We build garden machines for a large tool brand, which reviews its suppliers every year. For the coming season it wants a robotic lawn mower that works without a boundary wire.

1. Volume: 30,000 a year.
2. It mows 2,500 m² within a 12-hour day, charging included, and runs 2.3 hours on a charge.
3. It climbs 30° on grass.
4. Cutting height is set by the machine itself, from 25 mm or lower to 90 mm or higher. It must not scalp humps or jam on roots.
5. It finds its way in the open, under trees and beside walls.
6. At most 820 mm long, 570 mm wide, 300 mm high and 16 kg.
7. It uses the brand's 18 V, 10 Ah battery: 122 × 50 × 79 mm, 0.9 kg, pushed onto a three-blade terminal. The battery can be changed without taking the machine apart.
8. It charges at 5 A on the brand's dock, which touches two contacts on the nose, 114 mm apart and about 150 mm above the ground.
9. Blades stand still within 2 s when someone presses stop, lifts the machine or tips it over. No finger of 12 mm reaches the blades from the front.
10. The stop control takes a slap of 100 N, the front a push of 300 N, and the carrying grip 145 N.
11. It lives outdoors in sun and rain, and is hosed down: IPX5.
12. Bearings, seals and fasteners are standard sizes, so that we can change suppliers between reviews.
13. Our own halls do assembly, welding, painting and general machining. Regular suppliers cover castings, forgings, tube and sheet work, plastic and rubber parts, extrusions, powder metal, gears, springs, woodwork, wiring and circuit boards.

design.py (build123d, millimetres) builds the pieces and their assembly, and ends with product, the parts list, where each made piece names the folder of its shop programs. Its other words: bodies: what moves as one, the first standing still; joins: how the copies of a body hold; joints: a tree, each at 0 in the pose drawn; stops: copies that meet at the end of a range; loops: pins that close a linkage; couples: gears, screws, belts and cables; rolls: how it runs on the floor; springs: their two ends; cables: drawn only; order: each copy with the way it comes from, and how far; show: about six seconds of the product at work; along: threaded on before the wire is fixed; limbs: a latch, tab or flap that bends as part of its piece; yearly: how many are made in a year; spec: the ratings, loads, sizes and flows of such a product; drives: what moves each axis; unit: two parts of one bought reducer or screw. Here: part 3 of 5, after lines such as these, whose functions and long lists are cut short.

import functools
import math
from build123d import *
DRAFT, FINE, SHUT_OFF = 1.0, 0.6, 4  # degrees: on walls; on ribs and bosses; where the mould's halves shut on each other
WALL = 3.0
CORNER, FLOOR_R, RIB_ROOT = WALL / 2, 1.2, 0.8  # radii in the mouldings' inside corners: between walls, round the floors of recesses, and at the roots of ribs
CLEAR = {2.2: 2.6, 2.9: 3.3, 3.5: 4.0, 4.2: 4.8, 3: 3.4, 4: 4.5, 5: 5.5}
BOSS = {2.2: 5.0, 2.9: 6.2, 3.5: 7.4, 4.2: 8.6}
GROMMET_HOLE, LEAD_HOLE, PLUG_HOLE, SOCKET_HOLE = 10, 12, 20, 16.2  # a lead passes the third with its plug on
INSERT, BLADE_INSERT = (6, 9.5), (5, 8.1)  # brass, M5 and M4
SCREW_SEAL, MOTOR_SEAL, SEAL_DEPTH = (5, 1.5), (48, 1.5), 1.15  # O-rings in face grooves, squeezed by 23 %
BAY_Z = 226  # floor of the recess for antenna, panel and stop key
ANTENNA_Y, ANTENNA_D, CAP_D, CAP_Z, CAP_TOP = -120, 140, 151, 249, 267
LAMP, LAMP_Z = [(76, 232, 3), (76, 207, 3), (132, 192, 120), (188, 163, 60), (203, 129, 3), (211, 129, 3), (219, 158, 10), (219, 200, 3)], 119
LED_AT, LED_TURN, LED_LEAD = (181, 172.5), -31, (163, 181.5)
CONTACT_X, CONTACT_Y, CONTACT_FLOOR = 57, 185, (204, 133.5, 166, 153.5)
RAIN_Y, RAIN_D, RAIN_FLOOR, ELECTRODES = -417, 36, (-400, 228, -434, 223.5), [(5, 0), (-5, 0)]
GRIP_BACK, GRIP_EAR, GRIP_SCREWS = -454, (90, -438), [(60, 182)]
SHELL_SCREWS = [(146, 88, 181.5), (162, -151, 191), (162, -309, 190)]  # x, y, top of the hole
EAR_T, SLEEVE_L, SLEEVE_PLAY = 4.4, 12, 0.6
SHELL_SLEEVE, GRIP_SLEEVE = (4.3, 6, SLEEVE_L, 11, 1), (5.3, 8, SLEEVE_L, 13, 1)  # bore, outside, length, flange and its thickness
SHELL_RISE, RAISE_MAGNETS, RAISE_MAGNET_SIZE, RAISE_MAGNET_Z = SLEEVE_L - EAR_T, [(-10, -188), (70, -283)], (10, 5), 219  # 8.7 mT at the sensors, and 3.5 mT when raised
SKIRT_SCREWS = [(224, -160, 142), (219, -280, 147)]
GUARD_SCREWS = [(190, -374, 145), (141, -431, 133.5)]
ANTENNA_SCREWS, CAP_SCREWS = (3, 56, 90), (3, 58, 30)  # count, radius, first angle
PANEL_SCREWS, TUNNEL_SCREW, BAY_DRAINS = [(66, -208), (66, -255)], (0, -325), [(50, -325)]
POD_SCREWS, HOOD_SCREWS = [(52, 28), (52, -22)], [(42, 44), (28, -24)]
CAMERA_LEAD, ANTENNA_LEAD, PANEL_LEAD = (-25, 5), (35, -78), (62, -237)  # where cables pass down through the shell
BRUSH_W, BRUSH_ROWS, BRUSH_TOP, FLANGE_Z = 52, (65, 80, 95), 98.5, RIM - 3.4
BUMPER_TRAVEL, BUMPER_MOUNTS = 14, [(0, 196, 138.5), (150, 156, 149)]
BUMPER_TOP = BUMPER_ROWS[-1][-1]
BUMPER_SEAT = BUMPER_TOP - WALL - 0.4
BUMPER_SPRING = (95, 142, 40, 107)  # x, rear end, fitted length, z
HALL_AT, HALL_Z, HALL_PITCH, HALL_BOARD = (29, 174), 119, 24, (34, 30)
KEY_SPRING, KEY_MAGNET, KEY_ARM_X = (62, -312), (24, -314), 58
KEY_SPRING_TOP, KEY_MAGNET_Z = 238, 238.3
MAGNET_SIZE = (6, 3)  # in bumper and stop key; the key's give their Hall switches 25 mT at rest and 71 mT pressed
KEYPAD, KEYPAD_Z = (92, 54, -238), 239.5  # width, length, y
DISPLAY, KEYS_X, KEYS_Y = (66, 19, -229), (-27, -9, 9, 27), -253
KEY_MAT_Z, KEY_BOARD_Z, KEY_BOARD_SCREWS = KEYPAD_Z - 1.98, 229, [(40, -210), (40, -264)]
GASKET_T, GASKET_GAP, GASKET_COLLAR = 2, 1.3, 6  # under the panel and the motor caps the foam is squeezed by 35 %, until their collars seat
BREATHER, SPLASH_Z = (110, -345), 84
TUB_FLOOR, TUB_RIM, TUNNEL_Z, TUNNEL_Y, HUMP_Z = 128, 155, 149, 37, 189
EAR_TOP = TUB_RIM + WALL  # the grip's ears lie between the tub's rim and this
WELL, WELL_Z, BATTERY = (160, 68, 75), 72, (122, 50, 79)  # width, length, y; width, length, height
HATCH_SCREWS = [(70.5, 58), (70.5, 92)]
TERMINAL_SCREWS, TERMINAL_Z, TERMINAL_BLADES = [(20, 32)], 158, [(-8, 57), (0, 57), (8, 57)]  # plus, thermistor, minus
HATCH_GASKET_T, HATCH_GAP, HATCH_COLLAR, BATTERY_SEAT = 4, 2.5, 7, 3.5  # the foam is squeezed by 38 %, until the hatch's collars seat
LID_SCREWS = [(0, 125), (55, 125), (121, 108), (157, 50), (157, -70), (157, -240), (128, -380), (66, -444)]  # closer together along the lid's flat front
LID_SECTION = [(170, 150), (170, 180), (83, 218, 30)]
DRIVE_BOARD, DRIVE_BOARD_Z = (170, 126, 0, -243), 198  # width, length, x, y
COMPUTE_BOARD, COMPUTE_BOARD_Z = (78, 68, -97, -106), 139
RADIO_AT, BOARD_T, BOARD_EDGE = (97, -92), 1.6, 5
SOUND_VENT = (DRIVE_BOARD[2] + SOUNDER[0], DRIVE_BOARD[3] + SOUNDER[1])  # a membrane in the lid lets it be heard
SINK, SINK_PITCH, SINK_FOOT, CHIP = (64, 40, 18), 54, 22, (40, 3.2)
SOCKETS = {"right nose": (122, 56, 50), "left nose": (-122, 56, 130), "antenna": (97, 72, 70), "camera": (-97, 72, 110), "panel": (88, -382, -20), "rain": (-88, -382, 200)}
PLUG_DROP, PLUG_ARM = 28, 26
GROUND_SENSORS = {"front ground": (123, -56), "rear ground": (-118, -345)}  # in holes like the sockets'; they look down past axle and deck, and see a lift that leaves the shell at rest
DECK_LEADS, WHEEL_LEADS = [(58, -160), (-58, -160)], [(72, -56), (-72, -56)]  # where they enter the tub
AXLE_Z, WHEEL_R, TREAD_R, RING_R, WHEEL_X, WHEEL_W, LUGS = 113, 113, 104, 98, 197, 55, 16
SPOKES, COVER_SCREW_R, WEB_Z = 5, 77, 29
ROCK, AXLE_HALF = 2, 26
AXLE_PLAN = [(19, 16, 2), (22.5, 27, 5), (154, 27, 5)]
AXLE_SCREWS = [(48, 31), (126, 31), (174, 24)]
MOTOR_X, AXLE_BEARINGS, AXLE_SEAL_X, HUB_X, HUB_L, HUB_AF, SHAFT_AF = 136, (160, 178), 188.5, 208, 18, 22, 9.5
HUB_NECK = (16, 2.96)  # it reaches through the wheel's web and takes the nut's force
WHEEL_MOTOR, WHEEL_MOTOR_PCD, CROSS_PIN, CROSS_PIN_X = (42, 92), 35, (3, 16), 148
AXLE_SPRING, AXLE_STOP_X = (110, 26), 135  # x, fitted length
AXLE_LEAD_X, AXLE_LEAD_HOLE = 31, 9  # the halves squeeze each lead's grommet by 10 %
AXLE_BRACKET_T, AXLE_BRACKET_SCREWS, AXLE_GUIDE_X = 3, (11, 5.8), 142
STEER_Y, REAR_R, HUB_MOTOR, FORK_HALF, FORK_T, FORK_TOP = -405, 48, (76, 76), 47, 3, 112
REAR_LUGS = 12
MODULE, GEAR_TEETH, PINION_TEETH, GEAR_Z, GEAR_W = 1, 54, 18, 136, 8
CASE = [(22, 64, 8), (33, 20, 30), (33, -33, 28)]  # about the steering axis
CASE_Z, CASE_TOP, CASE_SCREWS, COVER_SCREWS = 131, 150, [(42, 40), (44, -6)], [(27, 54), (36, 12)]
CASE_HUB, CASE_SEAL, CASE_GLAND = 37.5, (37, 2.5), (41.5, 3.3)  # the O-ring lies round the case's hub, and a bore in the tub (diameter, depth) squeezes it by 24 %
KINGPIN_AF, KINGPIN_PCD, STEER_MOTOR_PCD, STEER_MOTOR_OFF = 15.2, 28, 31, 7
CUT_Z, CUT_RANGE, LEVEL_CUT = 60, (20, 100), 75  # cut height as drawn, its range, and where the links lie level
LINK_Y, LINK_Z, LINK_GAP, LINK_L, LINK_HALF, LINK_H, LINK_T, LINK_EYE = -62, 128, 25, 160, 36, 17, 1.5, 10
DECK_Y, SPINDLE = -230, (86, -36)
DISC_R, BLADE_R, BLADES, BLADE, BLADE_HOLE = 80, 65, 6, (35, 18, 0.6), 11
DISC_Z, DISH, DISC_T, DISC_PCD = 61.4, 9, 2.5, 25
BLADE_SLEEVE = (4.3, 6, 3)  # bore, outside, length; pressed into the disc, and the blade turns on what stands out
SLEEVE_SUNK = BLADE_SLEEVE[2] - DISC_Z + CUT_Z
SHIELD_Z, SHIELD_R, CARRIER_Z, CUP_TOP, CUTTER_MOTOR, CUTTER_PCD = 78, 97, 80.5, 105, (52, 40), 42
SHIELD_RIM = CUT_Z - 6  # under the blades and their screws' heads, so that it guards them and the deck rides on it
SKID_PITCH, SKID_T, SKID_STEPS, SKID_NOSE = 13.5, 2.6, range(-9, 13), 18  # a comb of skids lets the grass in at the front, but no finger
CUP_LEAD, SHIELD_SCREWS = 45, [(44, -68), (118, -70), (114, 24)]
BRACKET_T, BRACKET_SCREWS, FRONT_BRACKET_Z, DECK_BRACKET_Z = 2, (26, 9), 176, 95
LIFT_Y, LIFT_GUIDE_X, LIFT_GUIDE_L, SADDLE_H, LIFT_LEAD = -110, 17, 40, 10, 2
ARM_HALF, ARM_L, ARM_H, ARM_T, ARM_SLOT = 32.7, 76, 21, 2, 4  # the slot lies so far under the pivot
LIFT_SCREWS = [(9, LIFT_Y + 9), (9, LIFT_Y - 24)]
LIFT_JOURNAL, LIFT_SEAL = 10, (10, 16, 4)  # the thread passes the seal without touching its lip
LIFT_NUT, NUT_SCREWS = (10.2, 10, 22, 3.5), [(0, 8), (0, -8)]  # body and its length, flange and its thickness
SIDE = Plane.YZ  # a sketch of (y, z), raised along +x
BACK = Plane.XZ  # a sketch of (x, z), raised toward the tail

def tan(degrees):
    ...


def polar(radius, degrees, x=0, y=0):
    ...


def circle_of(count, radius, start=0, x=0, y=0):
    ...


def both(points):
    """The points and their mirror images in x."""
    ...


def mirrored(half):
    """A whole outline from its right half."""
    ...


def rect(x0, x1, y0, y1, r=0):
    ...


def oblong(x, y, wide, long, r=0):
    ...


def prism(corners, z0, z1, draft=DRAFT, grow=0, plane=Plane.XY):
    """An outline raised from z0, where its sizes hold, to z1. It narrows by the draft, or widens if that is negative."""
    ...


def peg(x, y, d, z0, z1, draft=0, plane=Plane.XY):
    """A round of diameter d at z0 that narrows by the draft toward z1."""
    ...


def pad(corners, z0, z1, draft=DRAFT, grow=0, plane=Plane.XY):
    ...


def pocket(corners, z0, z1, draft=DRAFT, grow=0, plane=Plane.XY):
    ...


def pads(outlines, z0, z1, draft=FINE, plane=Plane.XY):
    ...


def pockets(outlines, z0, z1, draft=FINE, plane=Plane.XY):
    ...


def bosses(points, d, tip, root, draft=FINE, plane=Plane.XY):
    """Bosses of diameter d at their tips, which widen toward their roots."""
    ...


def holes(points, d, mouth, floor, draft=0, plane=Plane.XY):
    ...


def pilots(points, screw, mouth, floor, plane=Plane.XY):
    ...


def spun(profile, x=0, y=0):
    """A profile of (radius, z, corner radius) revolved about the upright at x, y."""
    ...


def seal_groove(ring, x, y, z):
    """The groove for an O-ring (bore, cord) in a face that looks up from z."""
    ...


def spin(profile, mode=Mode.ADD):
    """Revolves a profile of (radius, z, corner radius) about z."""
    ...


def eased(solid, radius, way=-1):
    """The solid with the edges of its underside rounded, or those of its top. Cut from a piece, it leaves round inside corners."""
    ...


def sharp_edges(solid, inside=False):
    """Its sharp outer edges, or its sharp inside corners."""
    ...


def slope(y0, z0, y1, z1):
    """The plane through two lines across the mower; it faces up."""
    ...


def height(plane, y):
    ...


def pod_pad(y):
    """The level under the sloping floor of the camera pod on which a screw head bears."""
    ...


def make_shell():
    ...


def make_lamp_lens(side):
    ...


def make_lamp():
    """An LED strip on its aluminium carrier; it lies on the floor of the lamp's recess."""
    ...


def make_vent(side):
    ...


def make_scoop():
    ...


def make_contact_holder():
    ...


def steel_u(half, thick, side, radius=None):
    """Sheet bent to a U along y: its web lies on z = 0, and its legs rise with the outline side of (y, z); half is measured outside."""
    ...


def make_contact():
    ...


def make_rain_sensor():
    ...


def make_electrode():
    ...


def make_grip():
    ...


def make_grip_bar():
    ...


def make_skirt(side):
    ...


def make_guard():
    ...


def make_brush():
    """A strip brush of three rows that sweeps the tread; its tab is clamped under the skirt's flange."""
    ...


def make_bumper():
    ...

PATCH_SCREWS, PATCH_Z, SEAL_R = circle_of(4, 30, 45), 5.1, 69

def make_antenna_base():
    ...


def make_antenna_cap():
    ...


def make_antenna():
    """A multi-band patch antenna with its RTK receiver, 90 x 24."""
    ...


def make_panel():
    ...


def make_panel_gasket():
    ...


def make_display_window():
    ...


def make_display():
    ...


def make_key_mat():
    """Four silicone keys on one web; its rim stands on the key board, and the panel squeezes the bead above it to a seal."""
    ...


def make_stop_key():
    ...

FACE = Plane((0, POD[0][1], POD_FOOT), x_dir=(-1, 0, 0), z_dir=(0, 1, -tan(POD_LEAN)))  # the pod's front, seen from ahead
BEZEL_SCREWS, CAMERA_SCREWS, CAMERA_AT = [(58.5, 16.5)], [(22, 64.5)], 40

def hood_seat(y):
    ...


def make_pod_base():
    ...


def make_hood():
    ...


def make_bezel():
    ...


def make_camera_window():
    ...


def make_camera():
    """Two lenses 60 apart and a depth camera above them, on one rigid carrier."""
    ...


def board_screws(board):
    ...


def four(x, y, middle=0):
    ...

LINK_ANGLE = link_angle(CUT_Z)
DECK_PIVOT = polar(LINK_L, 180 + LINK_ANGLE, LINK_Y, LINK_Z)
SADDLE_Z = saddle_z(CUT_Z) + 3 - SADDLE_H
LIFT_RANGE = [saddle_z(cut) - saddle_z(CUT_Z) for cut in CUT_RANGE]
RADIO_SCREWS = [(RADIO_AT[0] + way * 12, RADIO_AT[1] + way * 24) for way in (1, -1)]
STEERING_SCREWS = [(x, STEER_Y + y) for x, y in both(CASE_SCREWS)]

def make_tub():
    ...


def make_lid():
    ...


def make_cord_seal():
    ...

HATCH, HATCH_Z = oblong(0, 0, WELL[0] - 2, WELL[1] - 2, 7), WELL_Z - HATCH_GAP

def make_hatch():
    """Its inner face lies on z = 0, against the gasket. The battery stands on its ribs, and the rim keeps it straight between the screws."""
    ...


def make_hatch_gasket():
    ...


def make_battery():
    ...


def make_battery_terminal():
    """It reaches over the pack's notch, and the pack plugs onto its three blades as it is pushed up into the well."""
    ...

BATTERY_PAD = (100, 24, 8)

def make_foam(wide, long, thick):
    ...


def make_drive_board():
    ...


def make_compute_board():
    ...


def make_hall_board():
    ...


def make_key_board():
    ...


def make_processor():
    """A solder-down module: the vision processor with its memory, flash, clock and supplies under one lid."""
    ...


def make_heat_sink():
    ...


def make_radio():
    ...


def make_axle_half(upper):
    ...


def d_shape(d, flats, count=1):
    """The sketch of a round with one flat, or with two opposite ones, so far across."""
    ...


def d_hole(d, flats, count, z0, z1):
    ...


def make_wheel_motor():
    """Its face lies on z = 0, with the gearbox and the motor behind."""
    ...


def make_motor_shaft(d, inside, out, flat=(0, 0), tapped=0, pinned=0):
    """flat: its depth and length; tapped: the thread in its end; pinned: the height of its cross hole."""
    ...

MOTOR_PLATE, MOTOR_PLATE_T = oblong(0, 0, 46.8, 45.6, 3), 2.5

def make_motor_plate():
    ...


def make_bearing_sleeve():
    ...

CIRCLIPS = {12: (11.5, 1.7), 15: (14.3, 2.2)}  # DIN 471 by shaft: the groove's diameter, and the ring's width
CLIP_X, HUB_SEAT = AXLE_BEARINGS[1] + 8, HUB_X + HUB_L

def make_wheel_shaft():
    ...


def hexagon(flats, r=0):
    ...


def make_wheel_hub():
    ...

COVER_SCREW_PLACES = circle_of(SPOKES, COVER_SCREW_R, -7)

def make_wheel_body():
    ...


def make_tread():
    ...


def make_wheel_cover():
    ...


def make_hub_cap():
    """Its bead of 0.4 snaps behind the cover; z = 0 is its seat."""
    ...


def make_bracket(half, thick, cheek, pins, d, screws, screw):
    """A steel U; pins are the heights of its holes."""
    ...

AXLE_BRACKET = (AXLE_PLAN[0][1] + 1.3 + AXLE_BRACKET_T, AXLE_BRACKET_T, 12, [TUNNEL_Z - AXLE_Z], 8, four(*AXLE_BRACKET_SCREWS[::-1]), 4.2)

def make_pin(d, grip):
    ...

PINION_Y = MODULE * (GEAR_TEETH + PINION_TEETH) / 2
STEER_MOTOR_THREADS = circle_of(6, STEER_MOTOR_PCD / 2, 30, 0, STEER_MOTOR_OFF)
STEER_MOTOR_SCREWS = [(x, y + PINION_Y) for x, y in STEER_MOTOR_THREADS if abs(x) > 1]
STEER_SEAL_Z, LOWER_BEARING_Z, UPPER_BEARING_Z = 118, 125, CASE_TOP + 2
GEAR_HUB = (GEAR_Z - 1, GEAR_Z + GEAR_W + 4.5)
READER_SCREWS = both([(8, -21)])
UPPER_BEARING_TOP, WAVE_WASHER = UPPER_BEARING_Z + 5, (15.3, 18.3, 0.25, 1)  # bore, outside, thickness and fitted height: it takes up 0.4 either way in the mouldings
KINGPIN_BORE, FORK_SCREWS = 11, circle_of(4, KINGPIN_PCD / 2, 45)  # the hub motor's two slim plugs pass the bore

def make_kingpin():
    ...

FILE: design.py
def make_rear_tyre():
    """It is bonded to the hub."""
    d, wide = HUB_MOTOR
    with BuildPart() as tyre:
        spin([(d / 2 + 0.05, -wide / 2), (d / 2 + 3, -wide / 2, 2), (REAR_R - 4, -10, 60), (REAR_R - 4, 10, 60), (d / 2 + 3, wide / 2, 2), (d / 2 + 0.05, wide / 2)])
        middle = prism(oblong(0, 0, 5.4, 21, 2.4), REAR_R, d / 2 + 4, -31, 0, SIDE)
        sides = [prism(oblong(0, z, 5.4, 13, 2.4), REAR_R - 1.5, d / 2 + 1.5, -24, 0, SIDE) for z in (25, -25)]
        add([Rot(0, 0, 360 * k / REAR_LUGS) * middle for k in range(REAR_LUGS)] + [Rot(0, 0, 360 * (k + 0.5) / REAR_LUGS) * lug for k in range(REAR_LUGS) for lug in sides])
    return tyre.part


def gear_outline(teeth, backlash=0.1):
    """The sketch of an involute spur gear with a tooth on +x."""
    pitch = MODULE * teeth / 2
    base, root, tip = pitch * math.cos(math.radians(20)), pitch - 1.25 * MODULE, pitch + MODULE
    involute = lambda r: math.degrees(math.tan(a := math.acos(min(base / r, 1))) - a)
    half = lambda r: 90 / teeth - math.degrees(backlash / 2 / pitch) + involute(pitch) - involute(r)
    edges = []
    for k in range(teeth):
        at = 360 * k / teeth
        flank = lambda side, turn=at: [polar(r, turn + side * half(r)) for r in (root, pitch - 0.1 * MODULE, tip)]
        up, down = flank(-1), flank(1)[::-1]
        edges += [Edge.make_three_point_arc(*up), Edge.make_line(up[-1], down[0]), Edge.make_three_point_arc(*down), Edge.make_line(down[-1], flank(-1, at + 360 / teeth)[0])]
    return Face(Wire(edges))


def make_steering_gear():
    with BuildPart() as gear:
        extrude(Pos(0, 0, GEAR_Z) * Rot(0, 0, 90) * gear_outline(GEAR_TEETH), GEAR_W, dir=(0, 0, 1))
        for z0, z1 in ((GEAR_Z, GEAR_Z + 2.5), (GEAR_Z + GEAR_W, GEAR_Z + GEAR_W - 2.5)):
            holes([(0, 0)], 45.5, z0, z1, 2)
        for z in GEAR_HUB:
            bosses([(0, 0)], 22, z, GEAR_Z + GEAR_W / 2)
        fillet(gear.edges().filter_by(GeomType.CIRCLE).filter_by_position(Axis.Z, GEAR_Z + 1, GEAR_Z + GEAR_W - 1), FLOOR_R)
        pad(oblong(0, -16, 4, 12, 1), GEAR_HUB[1], GEAR_Z + GEAR_W / 2, -FINE)  # meets the cover's stops beyond the range
        extrude(Pos(0, 0, GEAR_HUB[0]) * d_shape(17.35, KINGPIN_AF + 0.35, 2), GEAR_HUB[1] - GEAR_HUB[0], dir=(0, 0, 1), taper=FINE, mode=Mode.SUBTRACT)
    return gear.part


def make_pinion():
    """A gap between two teeth lies on x."""
    with BuildPart() as pinion:
        extrude(Rot(0, 0, 180 / PINION_TEETH) * gear_outline(PINION_TEETH, 0.12), GEAR_W + 1, dir=(0, 0, 1))
        d_hole(5.96, 5.47, 1, 0, GEAR_W + 4)
    return pinion.part


CASE_WALL, HUB_ROOT = 2.5, 0.4
# bore, mouth and floor of the bearings' seats; a moulding scatters by 0.2, so they are milled
LOWER_SEAT, UPPER_SEAT = (29.94, LOWER_BEARING_Z, LOWER_BEARING_Z + 7), (23.94, UPPER_BEARING_TOP, UPPER_BEARING_Z)


def steering_case_blank():
    plate, (d, mouth, floor) = CASE_Z + WALL, LOWER_SEAT
    with BuildPart() as case:
        pad(mirrored(CASE), CASE_Z, CASE_TOP, FINE)
        bosses(both(COVER_SCREWS), BOSS[3.5] + 3.4, CASE_TOP, CASE_Z)
        fillet(sharp_edges(case.part, True), RIB_ROOT)
        pads([oblong(x - math.copysign(5, x), y, 22, 12, 5) for x, y in both(CASE_SCREWS)], CASE_Z, plate)
        add(eased(prism(mirrored(CASE), CASE_TOP, plate, FINE, -CASE_WALL), CASE_WALL / 2), mode=Mode.SUBTRACT)
        bosses([(0, 0)], CASE_HUB, STEER_SEAL_Z, CASE_Z)
        fillet(case.edges().filter_by(GeomType.CIRCLE).filter_by(lambda edge: edge.is_closed).group_by(Axis.Z)[1], HUB_ROOT)  # it leaves the O-ring its room
        spin([(0, STEER_SEAL_Z), (16.4, STEER_SEAL_Z), (15.94, STEER_SEAL_Z + 0.6), (15.88, STEER_SEAL_Z + 5.6), (15.4, STEER_SEAL_Z + 5.6), (d / 2, mouth), (d / 2 - 0.2, mouth), (d / 2 - 0.3, floor),
              (13, floor), (13, plate), (0, plate)], Mode.SUBTRACT)
        holes([(0, PINION_Y)], 8, CASE_Z, plate)  # for the end of the motor's shaft
        holes(both(CASE_SCREWS), CLEAR[4.2], CASE_Z, plate)
        pilots(both(COVER_SCREWS), 3.5, CASE_TOP, plate)
    return case.part


def make_steering_case():
    with BuildPart() as case:
        add(steering_case_blank())
        holes([(0, 0)], *LOWER_SEAT)
    return case.part


def steering_cover_blank():
    top, (d, mouth, floor) = CASE_TOP + WALL, UPPER_SEAT
    with BuildPart() as cover:
        pad(mirrored(CASE), CASE_TOP, top, FINE, -0.2)
        # a spigot that fits the case keeps the bearings in line and takes their side force
        add(prism(mirrored(CASE), CASE_TOP, CASE_TOP - 2.5, FINE, -CASE_WALL - 0.02) - prism(mirrored(CASE), CASE_TOP, CASE_TOP - 3, -FINE, -CASE_WALL - 1.8))
        bosses(both(COVER_SCREWS), 11.4, top, CASE_TOP)
        bosses([(0, 0)], 29.5, mouth, top)
        bosses(READER_SCREWS, BOSS[2.9], top + 7, top)
        pads([oblong(*polar(19, 270 + way * 108), 4, 4, 1) for way in (1, -1)], CASE_TOP, CASE_TOP - 3.5)  # stops that spare the cable
        holes([(0, 0)], d - 0.4, mouth, floor, DRAFT)
        holes([(0, 0)], 20.5, CASE_TOP, top)
        holes([(0, PINION_Y)], 12.3, CASE_TOP, top)
        holes(STEER_MOTOR_SCREWS, CLEAR[3], CASE_TOP, top)
        holes(both(COVER_SCREWS), CLEAR[3.5], CASE_TOP, top)
        pilots(READER_SCREWS, 2.9, top + 7, top - 1)
    return cover.part


def make_steering_cover():
    with BuildPart() as cover:
        add(steering_cover_blank())
        holes([(0, 0)], *UPPER_SEAT)
    return cover.part


def make_steering_motor():
    """Its face lies on z = 0 with the shaft at the origin; gearbox and motor stand above."""
    with BuildPart() as motor:
        add(spun([(0, 0), (18.5, 0), (18.5, 26.5), (17.25, 26.5), (17.25, 57.3, 2), (5, 57.3), (5, 59.8), (0, 59.8)], 0, STEER_MOTOR_OFF))
        bosses([(0, 0)], 12, -6, 0, 0)
        holes([(0, 0)], 6.06, -6, 10)
        holes(STEER_MOTOR_THREADS, 3, 0, 6)
    return motor.part


def make_encoder_reader():
    with BuildPart() as reader:
        pad(oblong(0, -19.5, 24, 11, 1), 0, BOARD_T, 0)
        pad(oblong(0, -14.2, 8, 6), 0, 5, 0)
        holes(READER_SCREWS, 3.2, 0, BOARD_T)
    return reader.part


# ---------------------------------------------------------------- deck, links and lift (about the middle of the deck)

def paired(points):
    """The points, and the same turned half round the middle of the deck."""
    return [(way * p[0], way * p[1], *p[2:]) for way in (1, -1) for p in points]


def at_spindle(points):
    return [(SPINDLE[0] + p[0], SPINDLE[1] + p[1], *p[2:]) for p in points]


CUP = [(34, -34, 33), (34, 22, 20), (14, CUP_LEAD + 16, 12), (-14, CUP_LEAD + 16, 12), (-34, 22, 20), (-34, -34, 33)]
CUP_SCREWS, CUP_LOBE = [(0, -37), *both([(27, 42)])], 12.4
MOTOR_Z = CARRIER_Z + 3.5
HUB_Z = DISC_Z + DISH + DISC_T
DECK_BRACKET_SCREWS = four(*BRACKET_SCREWS, DECK_PIVOT[0] - DECK_Y)
STAGGER = math.degrees(math.atan2(SPINDLE[1], SPINDLE[0]))
SHIELD = oblong(0, 0, 2 * (math.hypot(*SPINDLE) + SHIELD_R), 2 * SHIELD_R, SHIELD_R - 2)


def shield_front(x, radius, straight=True):
    """The y at which a line along the travel leaves the circles of that radius round both spindles, or the tangent that joins them."""
    ends = [b + math.sqrt(radius ** 2 - (x - a) ** 2) for a, b in paired([SPINDLE]) if abs(x - a) < radius]
    between = straight and abs(x + radius * math.sin(math.radians(STAGGER))) < SPINDLE[0]
    return radius / math.cos(math.radians(STAGGER)) + x * tan(STAGGER) if between else max(ends)


def skid(x):
    """One tooth of the comb, with a sloping nose; those under the links end at the shield's edge."""
    inner = max(shield_front(x + side * SKID_T / 2, SHIELD_R - 3, False) for side in (1, -1))
    nose = shield_front(x, SHIELD_R) + (SKID_NOSE if abs(x) > LINK_HALF else 1)
    heel = max(nose - 1.2 * SKID_NOSE, inner + 4)
    side = [(inner - 1, CARRIER_Z), (inner - 1, SHIELD_RIM), (heel, SHIELD_RIM, 3), (nose, SHIELD_Z), (nose + 1, SHIELD_Z), (nose + 1, CARRIER_Z)]
    return prism(rect(x - SKID_T / 2, x + SKID_T / 2, inner, nose), CARRIER_Z, SHIELD_RIM, FINE) & prism(side, x - SKID_T, x + SKID_T, 0, 0, SIDE)


def make_shield():
    along = Plane.XY.rotated((0, 0, STAGGER))
    left, right = (SKID_STEPS[0] - 0.7) * SKID_PITCH, (SKID_STEPS[-1] + 0.7) * SKID_PITCH
    with BuildPart() as shield:
        pad(SHIELD, CARRIER_Z, SHIELD_RIM, FINE, 0, along)
        pocket(SHIELD, SHIELD_Z, SHIELD_RIM, -FINE, -2.8, along)
        pocket([(left, -SPINDLE[1]), (right, SPINDLE[1]), (right, 200), (left, 200)], SHIELD_Z, SHIELD_RIM, -DRAFT)
        add([skid(k * SKID_PITCH) for k in SKID_STEPS])
        holes(paired([SPINDLE]), 52, SHIELD_Z - 1, CARRIER_Z)
        holes(paired(SHIELD_SCREWS), CLEAR[3.5], SHIELD_Z - 1, CARRIER_Z)
        holes(paired([(SHELL_SCREWS[2][0], SHELL_SCREWS[2][1] - DECK_Y)]), SHELL_SLEEVE[3] + 0.6, SHIELD_Z - 1, CARRIER_Z)  # for two of the shell's screws and their driver
    return shield.part


def make_carrier():
    plate = [(36, -80, 8), (126, -80, 10), (126, 32, 10)]
    cups = [at_spindle(CUP), [(-x, -y, r) for x, y, r in at_spindle(CUP)]]
    with BuildPart() as ribbed:
        pad(paired(plate), CARRIER_Z, MOTOR_Z)
        pads([oblong(0, y, 106, 2.2) for y in (-12, 26)] + [oblong(x, 8, 2.2, 70) for x in (BRACKET_SCREWS[0], -BRACKET_SCREWS[0])], MOTOR_Z + 8, MOTOR_Z - 1, -FINE)
        bosses(DECK_BRACKET_SCREWS, BOSS[3.5], DECK_BRACKET_Z, MOTOR_Z - 1)
        fillet(sharp_edges(ribbed.part, True).group_by(Axis.Z)[0], RIB_ROOT)
    with BuildPart() as carrier:
        pad(paired(plate), CARRIER_Z, MOTOR_Z)
        pads(cups, CUP_TOP, CARRIER_Z + 1, -FINE)
        bosses(paired(at_spindle(CUP_SCREWS)), BOSS[3.5] + 1.6, CUP_TOP, MOTOR_Z - 1)
        bosses(paired(SHIELD_SCREWS), BOSS[3.5], CARRIER_Z + 13.5, MOTOR_Z - 1)
        fillet(sharp_edges(carrier.part, True), RIB_ROOT)
        add(ribbed.part)
        add([eased(prism(cup, CUP_TOP, MOTOR_Z, FINE, -3.6), FLOOR_R) for cup in cups], mode=Mode.SUBTRACT)
        holes(paired([SPINDLE]), 22.2, CARRIER_Z, MOTOR_Z)
        add([seal_groove(MOTOR_SEAL, x, y, MOTOR_Z) for x, y in paired([SPINDLE])], mode=Mode.SUBTRACT)
        holes(paired(circle_of(4, CUTTER_PCD / 2, 45, *SPINDLE)), CLEAR[3], CARRIER_Z, MOTOR_Z)
        pilots(paired(at_spindle(CUP_SCREWS)), 3.5, CUP_TOP, MOTOR_Z)
        pilots(paired(SHIELD_SCREWS), 3.5, CARRIER_Z, CARRIER_Z + 11.5)
        pilots(DECK_BRACKET_SCREWS, 3.5, DECK_BRACKET_Z, CARRIER_Z + 2)
    return carrier.part

def make_motor_cap():
    d, long = CUTTER_MOTOR
    high = MOTOR_Z + long + 7 - CUP_TOP
    with BuildPart() as cap:
        pad(CUP, 0, WALL)
        bosses(CUP_SCREWS, CUP_LOBE, WALL, 0)
        bosses(CUP_SCREWS, GASKET_COLLAR, -GASKET_GAP, 0)
        spin([(0, 1), (d / 2 + 4.6, 1), (d / 2 + 4, high, 5), (0, high)])
        spin([(0, 0), (d / 2 + 2.1, 0), (d / 2 + 1.5, high - 2.5, 2.5), (0, high - 2.5)], Mode.SUBTRACT)
        holes(CUP_SCREWS, CLEAR[3.5], -GASKET_GAP, WALL)
        holes([(0, CUP_LEAD)], PLUG_HOLE, 0, WALL)
    return cap.part


def make_cap_gasket():
    with BuildPart() as gasket:
        pad(CUP, 0, GASKET_T, 0)
        bosses(CUP_SCREWS, CUP_LOBE, GASKET_T, 0, 0)
        pocket(CUP, 0, GASKET_T, 0, -3.6)
        holes(CUP_SCREWS, GASKET_COLLAR + 0.2, 0, GASKET_T)
    return gasket.part


def make_cutter_motor():
    """Its face lies on z = 0; the body stands above."""
    d, long = CUTTER_MOTOR
    with BuildPart() as motor:
        spin([(4, -2), (11, -2), (11, 0), (d / 2, 0), (d / 2, long - 2), (d / 2 - 2, long), (0, long), (0, 30), (4, 30)])
        holes(circle_of(4, CUTTER_PCD / 2, 45), 3, 0, 7)
    return motor.part


DISC_HUB, HUB_FLOOR = (34, 7, 14, 8.6), 2.5  # flange: diameter and height; neck: diameter and top; the floor is clamped to the shaft's end
CUTTER_SHAFT_OUT, DISC_DRAIN = MOTOR_Z - HUB_Z - HUB_FLOOR, 5
DISC_SCREWS = circle_of(3, DISC_PCD / 2, 60)


def disc_hub_blank():
    d, high, neck, top = DISC_HUB
    with BuildPart() as hub:
        spin([(0, 0), (d / 2, 0), (d / 2, high), (neck / 2, high), (neck / 2, top), (0, top)])
        d_hole(8.04, 7.04, 1, HUB_FLOOR, top)
        holes([(0, 0)], 4.3, 0, HUB_FLOOR)
    return hub.part


def make_disc_hub():
    with BuildPart() as hub:
        add(disc_hub_blank())
        holes(DISC_SCREWS, 4, 0, DISC_HUB[1])
    return hub.part


def disc_blank():
    """The face that the blades lie under is z = 0."""
    top, pilot = DISH + DISC_T, DISC_HUB[0] / 2 + 0.2
    with BuildPart() as disc:
        spin([(0, DISH - 4.5), (7.6, DISH - 4.5, 1.5), (8.1, DISH), (24, DISH, 4), (50, 0, 8), (DISC_R - 0.2, 0, 2.5), (DISC_R, 6.5), (DISC_R - 2.2, 6.5), (DISC_R - 2.4, DISC_T, 1), (50.5, DISC_T, 6), (24.5, top, 5), (6.5, top), (6.2, DISH - 2.7), (0, DISH - 2.7)])
        spin([(pilot, top), (pilot + 2, top), (pilot + 1.9, top + 2.5), (pilot + 0.5, top + 2.5), (pilot, top + 2)])
        bosses(circle_of(6, pilot + 0.35, 30), 1.1, top + 2, top - 0.5)  # crush ribs, which centre it on the hub
        bosses(circle_of(BLADES, BLADE_R), 10, 12, 2)
        ramp = prism([(BLADE_R - 1.4, 13, 1), (BLADE_R + 1.4, 13, 1), (BLADE_R - 2.8, 26, 0.6), (BLADE_R - 4.4, 25.4, 0.6)], -0.6, 0.5, -25)
        add([Rot(0, 0, 360 * k / BLADES) * r for k in range(BLADES) for r in (ramp, ramp.mirror(Plane.XZ))])
        insert_end = SLEEVE_SUNK + BLADE_INSERT[1]
        holes(circle_of(BLADES, BLADE_R), BLADE_SLEEVE[1] - 0.08, 0, SLEEVE_SUNK)
        holes(circle_of(BLADES, BLADE_R), BLADE_INSERT[0], SLEEVE_SUNK, insert_end)
        holes(circle_of(BLADES, BLADE_R), 4.4, insert_end, 10.4)
        holes(DISC_SCREWS, CLEAR[4], DISH - 1, top)
    return disc.part


def make_disc():
    with BuildPart() as disc:
        add(disc_blank())
        holes([(0, 0)], DISC_DRAIN, 0, DISH)  # where the sprue stood
    return disc.part


BEVEL, BLADE_LAND = 17, 0.05


def blade_blank():
    long, wide, thick = BLADE
    with BuildPart() as blank:
        pad(rect(-BLADE_HOLE, long - BLADE_HOLE, -wide / 2, wide / 2), 0, thick, 0)
        holes([(0, 0)], BLADE_SLEEVE[1] + 0.3, 0, thick)
    return blank.part


def make_blade():
    """Double-edged and reversible; it turns about the origin."""
    long, wide, thick = BLADE
    with BuildPart() as blade:
        add(blade_blank())
        add(prism(mirrored([(wide / 2, 0), (wide / 2, BLADE_LAND), (wide / 2 - (thick - BLADE_LAND) / tan(BEVEL), thick)]), -long, long, 0, 0, SIDE), mode=Mode.INTERSECT)
    return blade.part


LINK_WEB, LINK_END, LINK_BORE = 16, 9, 8  # the web stops so far short of the pins, and the flange runs so far beyond them
LINK_WINDOW = oblong(0, LIFT_Y - LINK_Y - 1.5, 48, 34, 4)  # for the lift
LINK_SIDE = [(-LINK_WEB, -5), (-LINK_WEB, 2 * LINK_T), (LINK_END, 2 * LINK_T, 3), (LINK_END, LINK_H, 5)]
LINK_SIDE += [(-LINK_L - y, *rest) for y, *rest in reversed(LINK_SIDE)]
ARM_EYE, ARM_BORE = LINK_EYE - LINK_T, 6.1
ARM_SIDE = [(-LINK_WEB, -5), (-LINK_WEB, 2 * ARM_T), (LINK_END, 2 * ARM_T, 2), (LINK_END, ARM_H, 2), (-ARM_L, ARM_H, 2),
            *((y, ARM_EYE + ARM_SLOT + side * 3.1, r) for y, side, r in ((-ARM_L, 1, 1), (LIFT_Y - LINK_Y + 5, 1, 3), (LIFT_Y - LINK_Y + 5, -1, 3), (-ARM_L, -1, 1))), (-ARM_L, -5)]


def make_link():
    """A steel channel between pins at y = 0 and y = -LINK_L; its web lies on z = 0."""
    with BuildPart() as link:
        add(steel_u(LINK_HALF, LINK_T, LINK_SIDE))
        pocket(LINK_WINDOW, -1, 2, 0)
        holes([(0, LINK_EYE), (-LINK_L, LINK_EYE)], LINK_BORE, -60, 60, 0, SIDE)
    return link.part


def make_lift_arm():
    """A steel fork on the upper link's pin; the link rests on its web, which lies on z = 0, and is free to rise."""
    with BuildPart() as arm:
        add(steel_u(ARM_HALF, ARM_T, ARM_SIDE))
        pocket(LINK_WINDOW, -1, ARM_T + 0.5, 0)
        holes([(0, ARM_EYE)], ARM_BORE, -60, 60, 0, SIDE)
    return arm.part


def saddle_cores(grow=0):
    """The hollows of the two pins."""
    return [peg(0, SADDLE_H - 3, 2.6 + grow, side * (LIFT_GUIDE_X + 6 - grow), side * 80, -FINE, SIDE) for side in (1, -1)]


def make_saddle():
    """Stands on the lift nut's flange, rides on two guides, and swings the lift arm by its pins."""
    sleeve = LIFT_GUIDE_L - (LIFT_RANGE[1] - LIFT_RANGE[0])
    guides, shoulder = both([(LIFT_GUIDE_X, 0)]), ARM_HALF - ARM_T - 2
    with BuildPart() as saddle:
        for half, end in ((shoulder, 0), (LIFT_GUIDE_X, sleeve)):  # between the guides the web has their full height
            pad(oblong(0, 0, 2 * half, 4.4, 0.5), SADDLE_H - 3, end, FINE)
        add([peg(0, SADDLE_H - 3, 6, side * (LIFT_GUIDE_X + 4), side * (ARM_HALF + 0.5), 0, SIDE) for side in (1, -1)])
        for points, d, top in ((guides, 10.6, sleeve), ([(0, 0)], 16.4, sleeve), (NUT_SCREWS, BOSS[2.9], SADDLE_H)):
            bosses(points, d, top, SADDLE_H - 3)
            bosses(points, d, 0, SADDLE_H - 3)
        for end in (0, sleeve):
            holes(guides, 6.2, SADDLE_H - 3, end, -FINE)
            holes([(0, 0)], LIFT_NUT[0] + 0.2, SADDLE_H - 3, end, -FINE)
        pilots(NUT_SCREWS, 2.9, 0, SADDLE_H - 2)
        add(saddle_cores(), mode=Mode.SUBTRACT)
    return saddle.part


def make_lift_nut():
    """The usual flanged nut for Tr8; the top of its flange is z = 0."""
    d, long, flange, thick = LIFT_NUT
    with BuildPart() as nut:
        spin([(4, -thick - 1.5), (d / 2, -thick - 1.5), (d / 2, -thick), (flange / 2, -thick), (flange / 2, 0), (d / 2, 0), (d / 2, long), (4, long)])
        holes(circle_of(4, NUT_SCREWS[0][1]), 3.5, -thick, 0)
    return nut.part


def make_insert(thread_d, outside, long):
    with BuildPart() as insert:
        spin(rect(thread_d / 2, outside / 2, -long, 0))
    return insert.part


def make_circlip(d):
    """DIN 471, 1 thick, as it sits in its groove."""
    root, wide = CIRCLIPS[d]
    r = root / 2
    with BuildPart() as clip:
        bosses([(0, -0.35)], root + 2 * wide - 0.5, 0, 1, 0)
        pads([rect(side * 1.65, side * 5, r - 2.25, r + 2.05, 0.6) for side in (1, -1)], 0, 1, 0)
        holes([(0, 0)], root, 0, 1)
        pocket(rect(-1.65, 1.65, 0, d), 0, 1, 0)
        holes(both([(3.35, r + 0.65)]), 1.7, 0, 1)
    return clip.part


def make_wave_washer(bore, outside, thick, fitted):
    """Its two waves are drawn a tenth into the faces that they press on."""
    r, low, high = outside / 2 + 0.1, -0.1, fitted + 0.1 - thick
    under = Spline([(r * k / 4, low + (high - low) * (1 - math.cos(math.pi * k / 4)) / 2) for k in range(-4, 5)], mode=Mode.PRIVATE)
    over = Pos(0, thick) * under
    wave = Face(Wire([under.edge(), Edge.make_line(under @ 1, over @ 1), over.edge(), Edge.make_line(over @ 0, under @ 0)]))
    with BuildPart() as washer:
        extrude(BACK * wave, r, both=True)
        add(spun(rect(bore / 2, outside / 2, -1, fitted + 1)), mode=Mode.INTERSECT)
    return washer.part


def make_lift_motor():
    """A worm gearbox 46 x 32 on z = 0 with its spindle at the origin, and the motor toward the tail."""
    with BuildPart() as motor:
        pad(rect(-16, 16, -31, 15, 3), 0, 21.5, 0)
        add(peg(0, 11.5, 21, 31, 64, 0, BACK))
        holes([(0, 0)], LIFT_JOURNAL, 0, 15)
        holes([(x, y - LIFT_Y) for x, y in both(LIFT_SCREWS)], 3, 0, 7)
    return motor.part


LIFT_SCREW_END = SADDLE_Z + LIFT_RANGE[0] - LIFT_NUT[3] - 2


def make_lift_screw():
    with BuildPart() as screw:
        spin([(0, LIFT_SCREW_END), (3.2, LIFT_SCREW_END), (4, LIFT_SCREW_END + 0.8), (4, HUMP_Z - 8), (LIFT_JOURNAL / 2, HUMP_Z - 5), (LIFT_JOURNAL / 2, HUMP_Z + WALL + 14.9), (0, HUMP_Z + WALL + 14.9)])
    return screw.part


# ---------------------------------------------------------------- springs and standard parts

COILS = {"axle": (1.6, 16, AXLE_SPRING[1]), "bumper": (1, 10, BUMPER_SPRING[2]), "key": (0.6, 7, KEY_SPRING_TOP - BAY_Z)}  # wire, outside, fitted length


def make_ring(bore, outside, wide):
    with BuildPart() as ring:
        spin(rect(bore / 2, outside / 2, 0, wide))
    return ring.part


def make_outer_ring(bore, outside, wide):
    """The outer ring of a ball bearing with its two seals, which lie under its faces."""
    land = outside / 2 - 1.8
    with BuildPart() as ring:
        spin([(bore / 2, 0.4), (land, 0.4), (land, 0), (outside / 2, 0), (outside / 2, wide), (land, wide), (land, wide - 0.4), (bore / 2, wide - 0.4)])
    return ring.part


def make_o_ring(bore, cord):
    return Solid.make_torus((bore + cord) / 2, cord / 2)


def make_spring(wire, outside, fitted):
    return make_ring(outside - 2 * wire, outside, fitted)


def make_flanged(bore, outside, long, flange, thick):
    """A bush; its flange lies below z = 0."""
    with BuildPart() as bush:
        spin([(bore / 2, -thick), (flange / 2, -thick), (flange / 2, 0), (outside / 2, 0), (outside / 2, long), (bore / 2, long)])
    return bush.part


def make_pan_screw(d, long, tapping=True):
    head, high = (1.9 * d, 0.83 * d) if tapping else {3: (5.6, 2.4), 4: (8, 3.1), 5: (9.5, 3.7)}[d]
    tip = [(0.1 * d, -long), (d / 2, 0.8 * d - long)] if tapping else [(0.39 * d, -long), (d / 2, 0.12 * d - long)]
    with BuildPart() as screw:
        spin([(0, -long), *tip, (d / 2, 0), (head / 2, 0), (head / 2, 0.55 * high), (0.31 * head, high), (0, high)])
        pockets([oblong(0, 0, d, 0.22 * d), oblong(0, 0, 0.22 * d, d)], high, 0.35 * high, 0)
    return screw.part


def make_spring_pin(d, long):
    """ISO 8752, as it sits in its hole."""
    r, end, wall = d / 2, long / 2, 0.2 * d
    with BuildPart() as pin:
        spin([(r - wall, -end), (r - wall / 2, -end), (r, wall - end), (r, end - wall), (r - wall / 2, end), (r - wall, end)])
        pocket(rect(0, d, -0.06 * d, 0.06 * d), -end, end, 0)
    return pin.part


def make_shoulder_screw():
    with BuildPart() as screw:
        spin([(0, -LIFT_GUIDE_L - 9), (2.5, -LIFT_GUIDE_L - 9), (2.5, -LIFT_GUIDE_L), (2.99, -LIFT_GUIDE_L), (2.99, 0), (5, 0), (5, 4.5), (0, 4.5)])
        pocket(hexagon(3), 4.5, 2, 0)
    return screw.part


def make_nut(d, flats, high, collar=0):
    with BuildPart() as nut:
        pad(hexagon(flats), 0, high, 0)
        if collar:
            spin([(0, high), (0.47 * flats, high), (0.4 * flats, high + collar), (0, high + collar)])
        holes([(0, 0)], d, 0, high + collar)
    return nut.part


def make_clip(groove, outside, thick):
    with BuildPart() as clip:
        spin(rect(groove / 2, outside / 2, 0, thick))
        pocket([(0, 0), (outside, -0.55 * outside), (outside, 0.55 * outside)], 0, thick, 0)
    return clip.part


def make_magnet(d, high):
    return peg(0, 0, d, 0, high)


def make_grommet(hole, cable):
    """For a wall of 3, which starts at z = 0. It is slit, goes round its cable and is closed by the hole; its bore is a tenth under the cable."""
    r = hole / 2
    with BuildPart() as grommet:
        spin([(0, -2.2), (r - 0.2, -2.2), (r + 0.8, -0.5), (r + 0.8, 0), (r, 0), (r, WALL), (r + 2, WALL), (r + 2, WALL + 1.5), (0, WALL + 1.5)])
        holes([(0, 0)], 0.9 * cable, -3, WALL + 2)
    return grommet.part


def make_lead_socket():
    """An M12 socket, fitted from inside; its sealing ring lies on z = 0, and its thread M16 x 1.5 points down."""
    with BuildPart() as socket:
        spin([(0, -12), (8, -12), (8, 0), (9.5, 0), (9.5, 1), (7, 1), (7, 12), (3, 14), (0, 14)])
        pad(hexagon(19), 1, 5, 0)
        holes([(0, 0)], 12, -12, -4)
    return socket.part


def make_ground_sensor():
    """A distance sensor, fitted like the sockets; it looks down through the window in its end."""
    with BuildPart() as sensor:
        spin([(0, -12), (8, -12), (8, 0), (9.5, 0), (9.5, 1), (7, 1), (7, 12), (3, 14), (0, 14)])
        pad(hexagon(19), 1, 5, 0)
    return sensor.part


def make_lead_plug():
    """An angled M12 plug with its coupling nut, moulded onto its lead, which leaves along x; z = 0 is the outside of the socket's wall."""
    with BuildPart() as plug:
        spin([(0, -1.5), (6, -1.5), (6, -9), (7.3, -9), (7.3, -18), (6, -18), (6, -PLUG_DROP - 5.5, 3), (0, -PLUG_DROP - 5.5)])
        add(peg(0, -PLUG_DROP, 10.5, 0, PLUG_ARM, 3, SIDE))
    return plug.part


def make_vent_plug():
    with BuildPart() as plug:
        spin([(0, -3), (6, -3), (6, 0), (3, 0), (3, WALL), (3.4, WALL), (2.6, WALL + 2.5), (0, WALL + 2.5)])
    return plug.part


# ---------------------------------------------------------------- assembly

FLIP = Rot(180, 0, 0)
STEERING, DECK = Pos(0, STEER_Y, 0), Pos(0, DECK_Y, 0)
SPINDLES = [DECK * Rot(0, 0, turn) * Pos(*SPINDLE) for turn in (0, 180)]  # right, left
REAR_AXLE = STEERING * Pos(0, 0, REAR_R) * SIDE.location
LINK_PINS = [(LINK_Y, LINK_Z), (LINK_Y, LINK_Z + LINK_GAP), DECK_PIVOT, (DECK_PIVOT[0], DECK_PIVOT[1] + LINK_GAP)]
AXLE_PIN = Pos(0, -AXLE_BRACKET[0], AXLE_Z) * Rot(-90, 0, 0)
COMPUTE = Pos(*COMPUTE_BOARD[2:], COMPUTE_BOARD_Z)


def down(points, z, at=Pos()):
    """Places of screws that go down, their heads bearing at z."""
    return [at * Pos(p[0], p[1], z) for p in points]


def up(points, z, at=Pos()):
    return [place * FLIP for place in down(points, z, at)]


def on_axle(x):
    """Right and left: z points outward from x on the front axle."""
    return [Rot(0, 0, turn) * Pos(x, 0, AXLE_Z) * SIDE.location for turn in (0, 180)]


def on_slope(floor, x, y):
    plane = slope(*floor)
    return Plane((x, y, height(plane, y)), x_dir=(1, 0, 0), z_dir=plane.z_dir).location


def link_place(z):
    return Pos(0, LINK_Y, z) * Rot(LINK_ANGLE, 0, 0)


CONTACTS = [on_slope(CONTACT_FLOOR, x, CONTACT_Y) for x in (CONTACT_X, -CONTACT_X)]
RAIN = on_slope(RAIN_FLOOR, 0, RAIN_Y)
ANTENNA = Pos(0, ANTENNA_Y, BAY_Z)
BLADE_PLACES = [spindle * Rot(0, 0, 360 * k / BLADES) * Pos(BLADE_R, 0, CUT_Z) for spindle in SPINDLES for k in range(BLADES)]
PLUG_GROMMETS = [*down(WHEEL_LEADS, TUB_FLOOR), *down(DECK_LEADS, HUMP_Z), *(spindle * Pos(0, CUP_LEAD, CUP_TOP + GASKET_GAP) for spindle in SPINDLES)]
PLUGS = {name: Pos(x, y, TUB_FLOOR) * Rot(0, 0, turn) for name, (x, y, turn) in SOCKETS.items()}
SLEEVE_Z, WHEEL_NUT_X = TUB_RIM - SLEEVE_L, HUB_SEAT + HUB_NECK[1] + 2

if __name__ == "__main__":
    screw_22, screw_29, screw_29_long = make_pan_screw(2.2, 6.5), make_pan_screw(2.9, 8), make_pan_screw(2.9, 9.5)
    screw_35, screw_42, screw_42_long = make_pan_screw(3.5, 13), make_pan_screw(4.2, 13), make_pan_screw(4.2, 19)
    m3_6, m3_8, m4_8 = make_pan_screw(3, 6, False), make_pan_screw(3, 8, False), make_pan_screw(4, 8, False)
    hall_board, link, magnet, insert = make_hall_board(), make_link(), make_magnet(*MAGNET_SIZE), make_insert(5, *INSERT)

    def each(places, piece):
        return [place * piece for place in places]

    assembly = Compound(children=[
        make_tub(),  # Tub-1
        make_lid(),  # Lid-1
        Pos(0, 0, TUB_RIM - 0.6) * make_cord_seal(),  # Cord seal-1
        *each(down(both(LID_SCREWS), TUB_RIM + WALL), screw_35),  # Lid screw
        *each([Pos(*BREATHER, TUB_FLOOR), *up([SOUND_VENT], LID_SECTION[-1][1])], make_vent_plug()),  # Breather
        *each([place * Pos(0, 0, WALL) for place in PLUGS.values()], make_lead_socket()),  # Lead socket
        *each(down(GROUND_SENSORS.values(), TUB_FLOOR + WALL), make_ground_sensor()),  # Ground sensor
        *each([place * FLIP for place in PLUGS.values()] + up(GROUND_SENSORS.values(), TUB_FLOOR), make_nut(16, 19, 2.8)),  # Socket nut
        *each(PLUGS.values(), make_lead_plug()),  # Lead plug
        *each(PLUG_GROMMETS, make_grommet(PLUG_HOLE, 4.2)),  # Plug grommet
        make_battery_terminal(),  # Battery terminal-1
        *each(down(both(TERMINAL_SCREWS), TERMINAL_Z + 2.5), screw_29_long),  # Terminal screw
        Pos(0, WELL[2], HATCH_Z + BATTERY_SEAT) * make_battery(),  # Battery-1
        Pos(0, WELL[2] + 10, HATCH_Z + BATTERY_SEAT + BATTERY[2]) * make_foam(*BATTERY_PAD),  # Battery pad-1
        Pos(0, WELL[2], HATCH_Z) * make_hatch(),  # Hatch-1
        Pos(0, WELL[2], HATCH_Z - (HATCH_GASKET_T - HATCH_GAP) / 2) * make_hatch_gasket(),  # Hatch gasket-1
        *each(up(both(HATCH_SCREWS), HATCH_Z - WALL), screw_35),  # Hatch screw
        Pos(*DRIVE_BOARD[2:], DRIVE_BOARD_Z) * make_drive_board(),  # Drive board-1
        COMPUTE * make_compute_board(),  # Compute board-1
        COMPUTE * Pos(0, 0, BOARD_T) * make_processor(),  # Processor-1
        COMPUTE * Pos(0, 0, BOARD_T + CHIP[1]) * make_foam(CHIP[0], CHIP[0], 0.8),  # Thermal pad-1
        COMPUTE * Pos(0, 0, BOARD_T) * make_heat_sink(),  # Heat sink-1
        *each(up(both([(SINK_PITCH / 2, 0)]), 0, COMPUTE), m3_6),  # Heat sink screw
        Pos(*RADIO_AT, COMPUTE_BOARD_Z) * make_radio(),  # Radio module-1
        *each(down(board_screws(DRIVE_BOARD), DRIVE_BOARD_Z + BOARD_T) + down(board_screws(COMPUTE_BOARD) + RADIO_SCREWS, COMPUTE_BOARD_Z + BOARD_T), screw_29),  # Board screw

        make_shell(),  # Shell-1
        *each(down(both(SHELL_SCREWS), SLEEVE_Z), make_flanged(*SHELL_SLEEVE)),  # Shell sleeve
        *each(up(both(SHELL_SCREWS), SLEEVE_Z - SHELL_SLEEVE[4]), make_pan_screw(4.2, 25)),  # Shell screw
        *each(down(RAISE_MAGNETS, RAISE_MAGNET_Z), make_magnet(*RAISE_MAGNET_SIZE)),  # Shell magnet
        *each(up(both([GRIP_EAR]), EAR_TOP), insert),  # Grip insert
        *each(down(both([GRIP_EAR]), SLEEVE_Z), make_flanged(*GRIP_SLEEVE)),  # Grip sleeve
        *each(up(both([GRIP_EAR]), SLEEVE_Z - GRIP_SLEEVE[4]), make_pan_screw(5, 25, False)),  # Grip ear screw
        make_lamp_lens(1),  # Right lamp lens-1
        make_lamp_lens(-1),  # Left lamp lens-1
        *each([Pos(side * LED_AT[0], LED_AT[1], LAMP_Z) * Rot(0, 0, side * LED_TURN) for side in (1, -1)], make_lamp()),  # Lamp
        make_vent(1),  # Right vent-1
        make_vent(-1),  # Left vent-1
        make_scoop(),  # Scoop-1
        *each(CONTACTS, make_contact_holder()),  # Contact holder
        *each([place * Pos(0, 0, 8) * Rot(180, 0, 90) for place in CONTACTS], make_contact()),  # Charging contact
        RAIN * make_rain_sensor(),  # Rain sensor-1
        *each(down(ELECTRODES, -3.5, RAIN), make_electrode()),  # Electrode
        make_grip(),  # Grip pocket-1
        make_grip_bar(),  # Grip bar-1
        *each(up(both(GRIP_SCREWS), -GRIP_BACK, BACK.location), screw_42_long),  # Grip screw
        make_skirt(1),  # Right skirt-1
        make_skirt(-1),  # Left skirt-1
        make_guard(),  # Rear guard-1
        *each(down(both([(SKIRT_SCREWS[0][0], 0)]), 0), make_brush()),  # Wheel brush
        *each(up(both(SKIRT_SCREWS[:1]), FLANGE_Z - 3) + up(both(SKIRT_SCREWS[1:] + GUARD_SCREWS), FLANGE_Z), screw_42_long),  # Skirt screw

        make_bumper(),  # Bumper-1
        *each(down(both(BUMPER_MOUNTS), BUMPER_SEAT - 2), make_ring(5.5, 18, 2)),  # Bumper washer
        *each(up(both(BUMPER_MOUNTS), BUMPER_SEAT - 2), screw_42_long),  # Bumper screw
        *each([Pos(x, BUMPER_SPRING[1], BUMPER_SPRING[3]) * Rot(-90, 0, 0) for x in (BUMPER_SPRING[0], -BUMPER_SPRING[0])], make_spring(*COILS["bumper"])),  # Bumper spring
        *each(up(both([HALL_AT]), BUMPER_TOP), magnet),  # Bumper magnet
        *each(down(both([HALL_AT]), HALL_Z), hall_board),  # Bump sensor board
        *each(up([(x + side * HALL_PITCH / 2, y) for x, y in both([HALL_AT]) for side in (1, -1)], HALL_Z), screw_29_long),  # Sensor screw

        ANTENNA * make_antenna_base(),  # Antenna base-1
        Pos(*ANTENNA_LEAD, BAY_Z) * make_grommet(GROMMET_HOLE, 3),  # Small grommet-1
        ANTENNA * Pos(0, 0, PATCH_Z) * make_antenna(),  # Antenna-1
        *each(up(PATCH_SCREWS, PATCH_Z - 2.5, ANTENNA), m3_6),  # Patch screw
        Pos(0, ANTENNA_Y, CAP_Z) * make_antenna_cap(),  # Antenna cap-1
        Pos(0, ANTENNA_Y, CAP_Z + 2) * make_o_ring(2 * SEAL_R - 2, 2),  # Cap seal-1
        *each(up(circle_of(*CAP_SCREWS), 8.5, ANTENNA), screw_35),  # Antenna cap screw
        *each(up(circle_of(*ANTENNA_SCREWS), -WALL, ANTENNA), screw_35),  # Antenna screw
        make_panel(),  # Panel-1
        Pos(0, 0, BAY_Z - (GASKET_T - GASKET_GAP) / 2) * make_panel_gasket(),  # Panel gasket-1
        Pos(*PANEL_LEAD, BAY_Z - WALL) * make_grommet(PLUG_HOLE, 3),  # Panel grommet-1
        *each(up(both(PANEL_SCREWS), BAY_Z - WALL), screw_35),  # Panel screw
        Pos(*TUNNEL_SCREW, BAY_Z - WALL) * FLIP * screw_29_long,  # Tunnel screw-1
        Pos(0, DISPLAY[2], KEYPAD_Z - 1) * make_display_window(),  # Display window-1
        Pos(0, KEYS_Y, KEY_MAT_Z) * make_key_mat(),  # Key mat-1
        Pos(0, 0, KEY_BOARD_Z) * make_key_board(),  # Key board-1
        Pos(0, DISPLAY[2], KEY_BOARD_Z + BOARD_T) * make_display(),  # Display-1
        *each(up(both(KEY_BOARD_SCREWS), KEY_BOARD_Z), screw_22),  # Key board screw
        make_stop_key(),  # Stop key-1
        *each(down(both([KEY_MAGNET]), KEY_MAGNET_Z), magnet),  # Key magnet
        *each(down(both([KEY_SPRING]), BAY_Z), make_spring(*COILS["key"])),  # Key spring

        make_pod_base(),  # Pod base-1
        make_hood(),  # Hood-1
        *each([Pos(x, y, hood_seat(y) - 2.5) * FLIP for x, y in both(HOOD_SCREWS)], screw_35),  # Hood screw
        *each([Pos(x, y, pod_pad(y)) * FLIP for x, y in both(POD_SCREWS)], make_pan_screw(4, 12, False)),  # Pod screw
        FACE.location * make_bezel(),  # Bezel-1
        *each(down(both(BEZEL_SCREWS), 2.5, FACE.location), m3_6),  # Bezel screw
        FACE.location * Pos(0, 0, 2.5) * make_camera_window(),  # Camera window-1
        FACE.location * make_camera(),  # Camera-1
        *each(up(both(CAMERA_SCREWS), -7, FACE.location), screw_22),  # Camera screw

        Pos(0, 0, TUNNEL_Z) * Rot(180, 0, 90) * make_bracket(*AXLE_BRACKET),  # Axle bracket-1
        *each(up(four(*AXLE_BRACKET_SCREWS), TUNNEL_Z - AXLE_BRACKET_T), screw_42_long),  # Axle bracket screw
        AXLE_PIN * make_pin(8, 2 * AXLE_BRACKET[0]),  # Axle pin-1
        AXLE_PIN * Pos(0, 0, 2 * AXLE_BRACKET[0] + 0.17) * Rot(0, 0, -90) * make_clip(7, 14, 0.9),  # Axle pin clip-1
        *each([Rot(0, 0, turn) * Pos(0, -AXLE_PLAN[0][1], AXLE_Z) * Rot(-90, 0, 0) for turn in (0, 180)], make_flanged(8.04, 10, 9, 15, 1)),  # Axle bush
        *each(down(both([(AXLE_SPRING[0], 0)]), AXLE_Z + AXLE_HALF), make_spring(*COILS["axle"])),  # Axle spring
        Pos(0, 0, AXLE_Z) * make_axle_half(True),  # Upper axle housing-1
        Pos(0, 0, AXLE_Z) * FLIP * make_axle_half(False),  # Lower axle housing-1
        *each(down([(x, side * y) for x, y in both(AXLE_SCREWS) for side in (1, -1)], AXLE_Z + 4), screw_35),  # Axle screw
        *each([Pos(x, WALL - AXLE_PLAN[-1][1], AXLE_Z) * BACK.location for x in (AXLE_LEAD_X, -AXLE_LEAD_X)], make_grommet(GROMMET_HOLE, 4)),  # Grommet
        *each(on_axle(MOTOR_X), make_wheel_motor()),  # Wheel motor
        *each(on_axle(MOTOR_X), make_motor_shaft(8, 11.9, 18, pinned=CROSS_PIN_X - MOTOR_X)),  # Wheel motor shaft
        *each(on_axle(MOTOR_X), make_motor_plate()),  # Motor plate
        *each([screw for end in on_axle(MOTOR_X) for screw in down(circle_of(4, WHEEL_MOTOR_PCD / 2, 45), MOTOR_PLATE_T, end)], m4_8),  # Wheel motor screw
        *each(on_axle(0), make_wheel_shaft()),  # Wheel shaft
        *each([end * Rot(0, 90, 0) for end in on_axle(CROSS_PIN_X)], make_spring_pin(*CROSS_PIN)),  # Cross pin
        *each([end for ends in zip(*map(on_axle, AXLE_BEARINGS)) for end in ends], make_ring(12, 17.1, 8)),  # Wheel bearing inner
        *each([end for ends in zip(*map(on_axle, AXLE_BEARINGS)) for end in ends], make_outer_ring(17.2, 28, 8)),  # Wheel bearing outer
        *each(on_axle(0), make_bearing_sleeve()),  # Bearing sleeve
        *each(on_axle(AXLE_BEARINGS[0] + 8), make_ring(12.2, 16, AXLE_BEARINGS[1] - AXLE_BEARINGS[0] - 8)),  # Bearing spacer
        *each(on_axle(CLIP_X), make_circlip(12)),  # Circlip
        *each(on_axle(AXLE_SEAL_X), make_ring(11.8, 22, 7)),  # Wheel seal
        *each(on_axle(HUB_X), make_wheel_hub()),  # Wheel hub
        *each(on_axle(WHEEL_X), make_wheel_body()),  # Wheel body
        *each(on_axle(WHEEL_X), make_tread()),  # Tread
        *each(on_axle(WHEEL_X), make_wheel_cover()),  # Wheel cover
        *each([screw for end in on_axle(WHEEL_X) for screw in up(COVER_SCREW_PLACES, WEB_Z, end)], screw_35),  # Wheel cover screw
        *each(on_axle(WHEEL_NUT_X - 2), make_ring(8.4, 24, 2)),  # Wheel washer
        *each(on_axle(WHEEL_NUT_X), make_nut(8, 13, 6.8, 2.4)),  # Wheel nut
        *each(on_axle(WHEEL_X + WHEEL_W + 1.5), make_hub_cap()),  # Hub cap

        STEERING * make_steering_case(),  # Steering case-1
        STEERING * Pos(0, 0, CASE_Z - CASE_GLAND[1] + CASE_SEAL[1] / 2) * make_o_ring(*CASE_SEAL),  # Case seal-1

        *each(down(STEERING_SCREWS, CASE_Z + WALL), screw_42),  # Case screw
        STEERING * make_steering_cover(),  # Steering cover-1
        *each(down(both(COVER_SCREWS), CASE_TOP + WALL, STEERING), screw_35),  # Steering cover screw
        STEERING * Pos(0, PINION_Y, CASE_TOP + WALL) * make_steering_motor(),  # Steering motor-1
        STEERING * Pos(0, PINION_Y, CASE_TOP + WALL) * Rot(0, 0, 90) * FLIP * make_motor_shaft(6, 9.9, 21, (0.5, 12)),  # Steering motor shaft-1
        *each(up(STEER_MOTOR_SCREWS, CASE_TOP, STEERING), m3_6),  # Steering motor screw
        STEERING * Pos(0, PINION_Y, GEAR_Z - 1) * Rot(0, 0, 90) * make_pinion(),  # Pinion-1
        STEERING * make_steering_gear(),  # Steering gear-1
        STEERING * make_kingpin(),  # Kingpin-1
        STEERING * Pos(0, 0, FORK_TOP + 0.5) * make_ring(3.6, KINGPIN_BORE + 0.4, 8),  # Kingpin grommet-1
        STEERING * Pos(0, 0, STEER_SEAL_Z + 0.6) * make_ring(20, 32, 5),  # Kingpin seal-1
        STEERING * Pos(0, 0, LOWER_BEARING_Z) * make_ring(17, 21.2, 7),  # Lower bearing inner-1
        STEERING * Pos(0, 0, LOWER_BEARING_Z) * make_outer_ring(21.3, 30, 7),  # Lower bearing outer-1
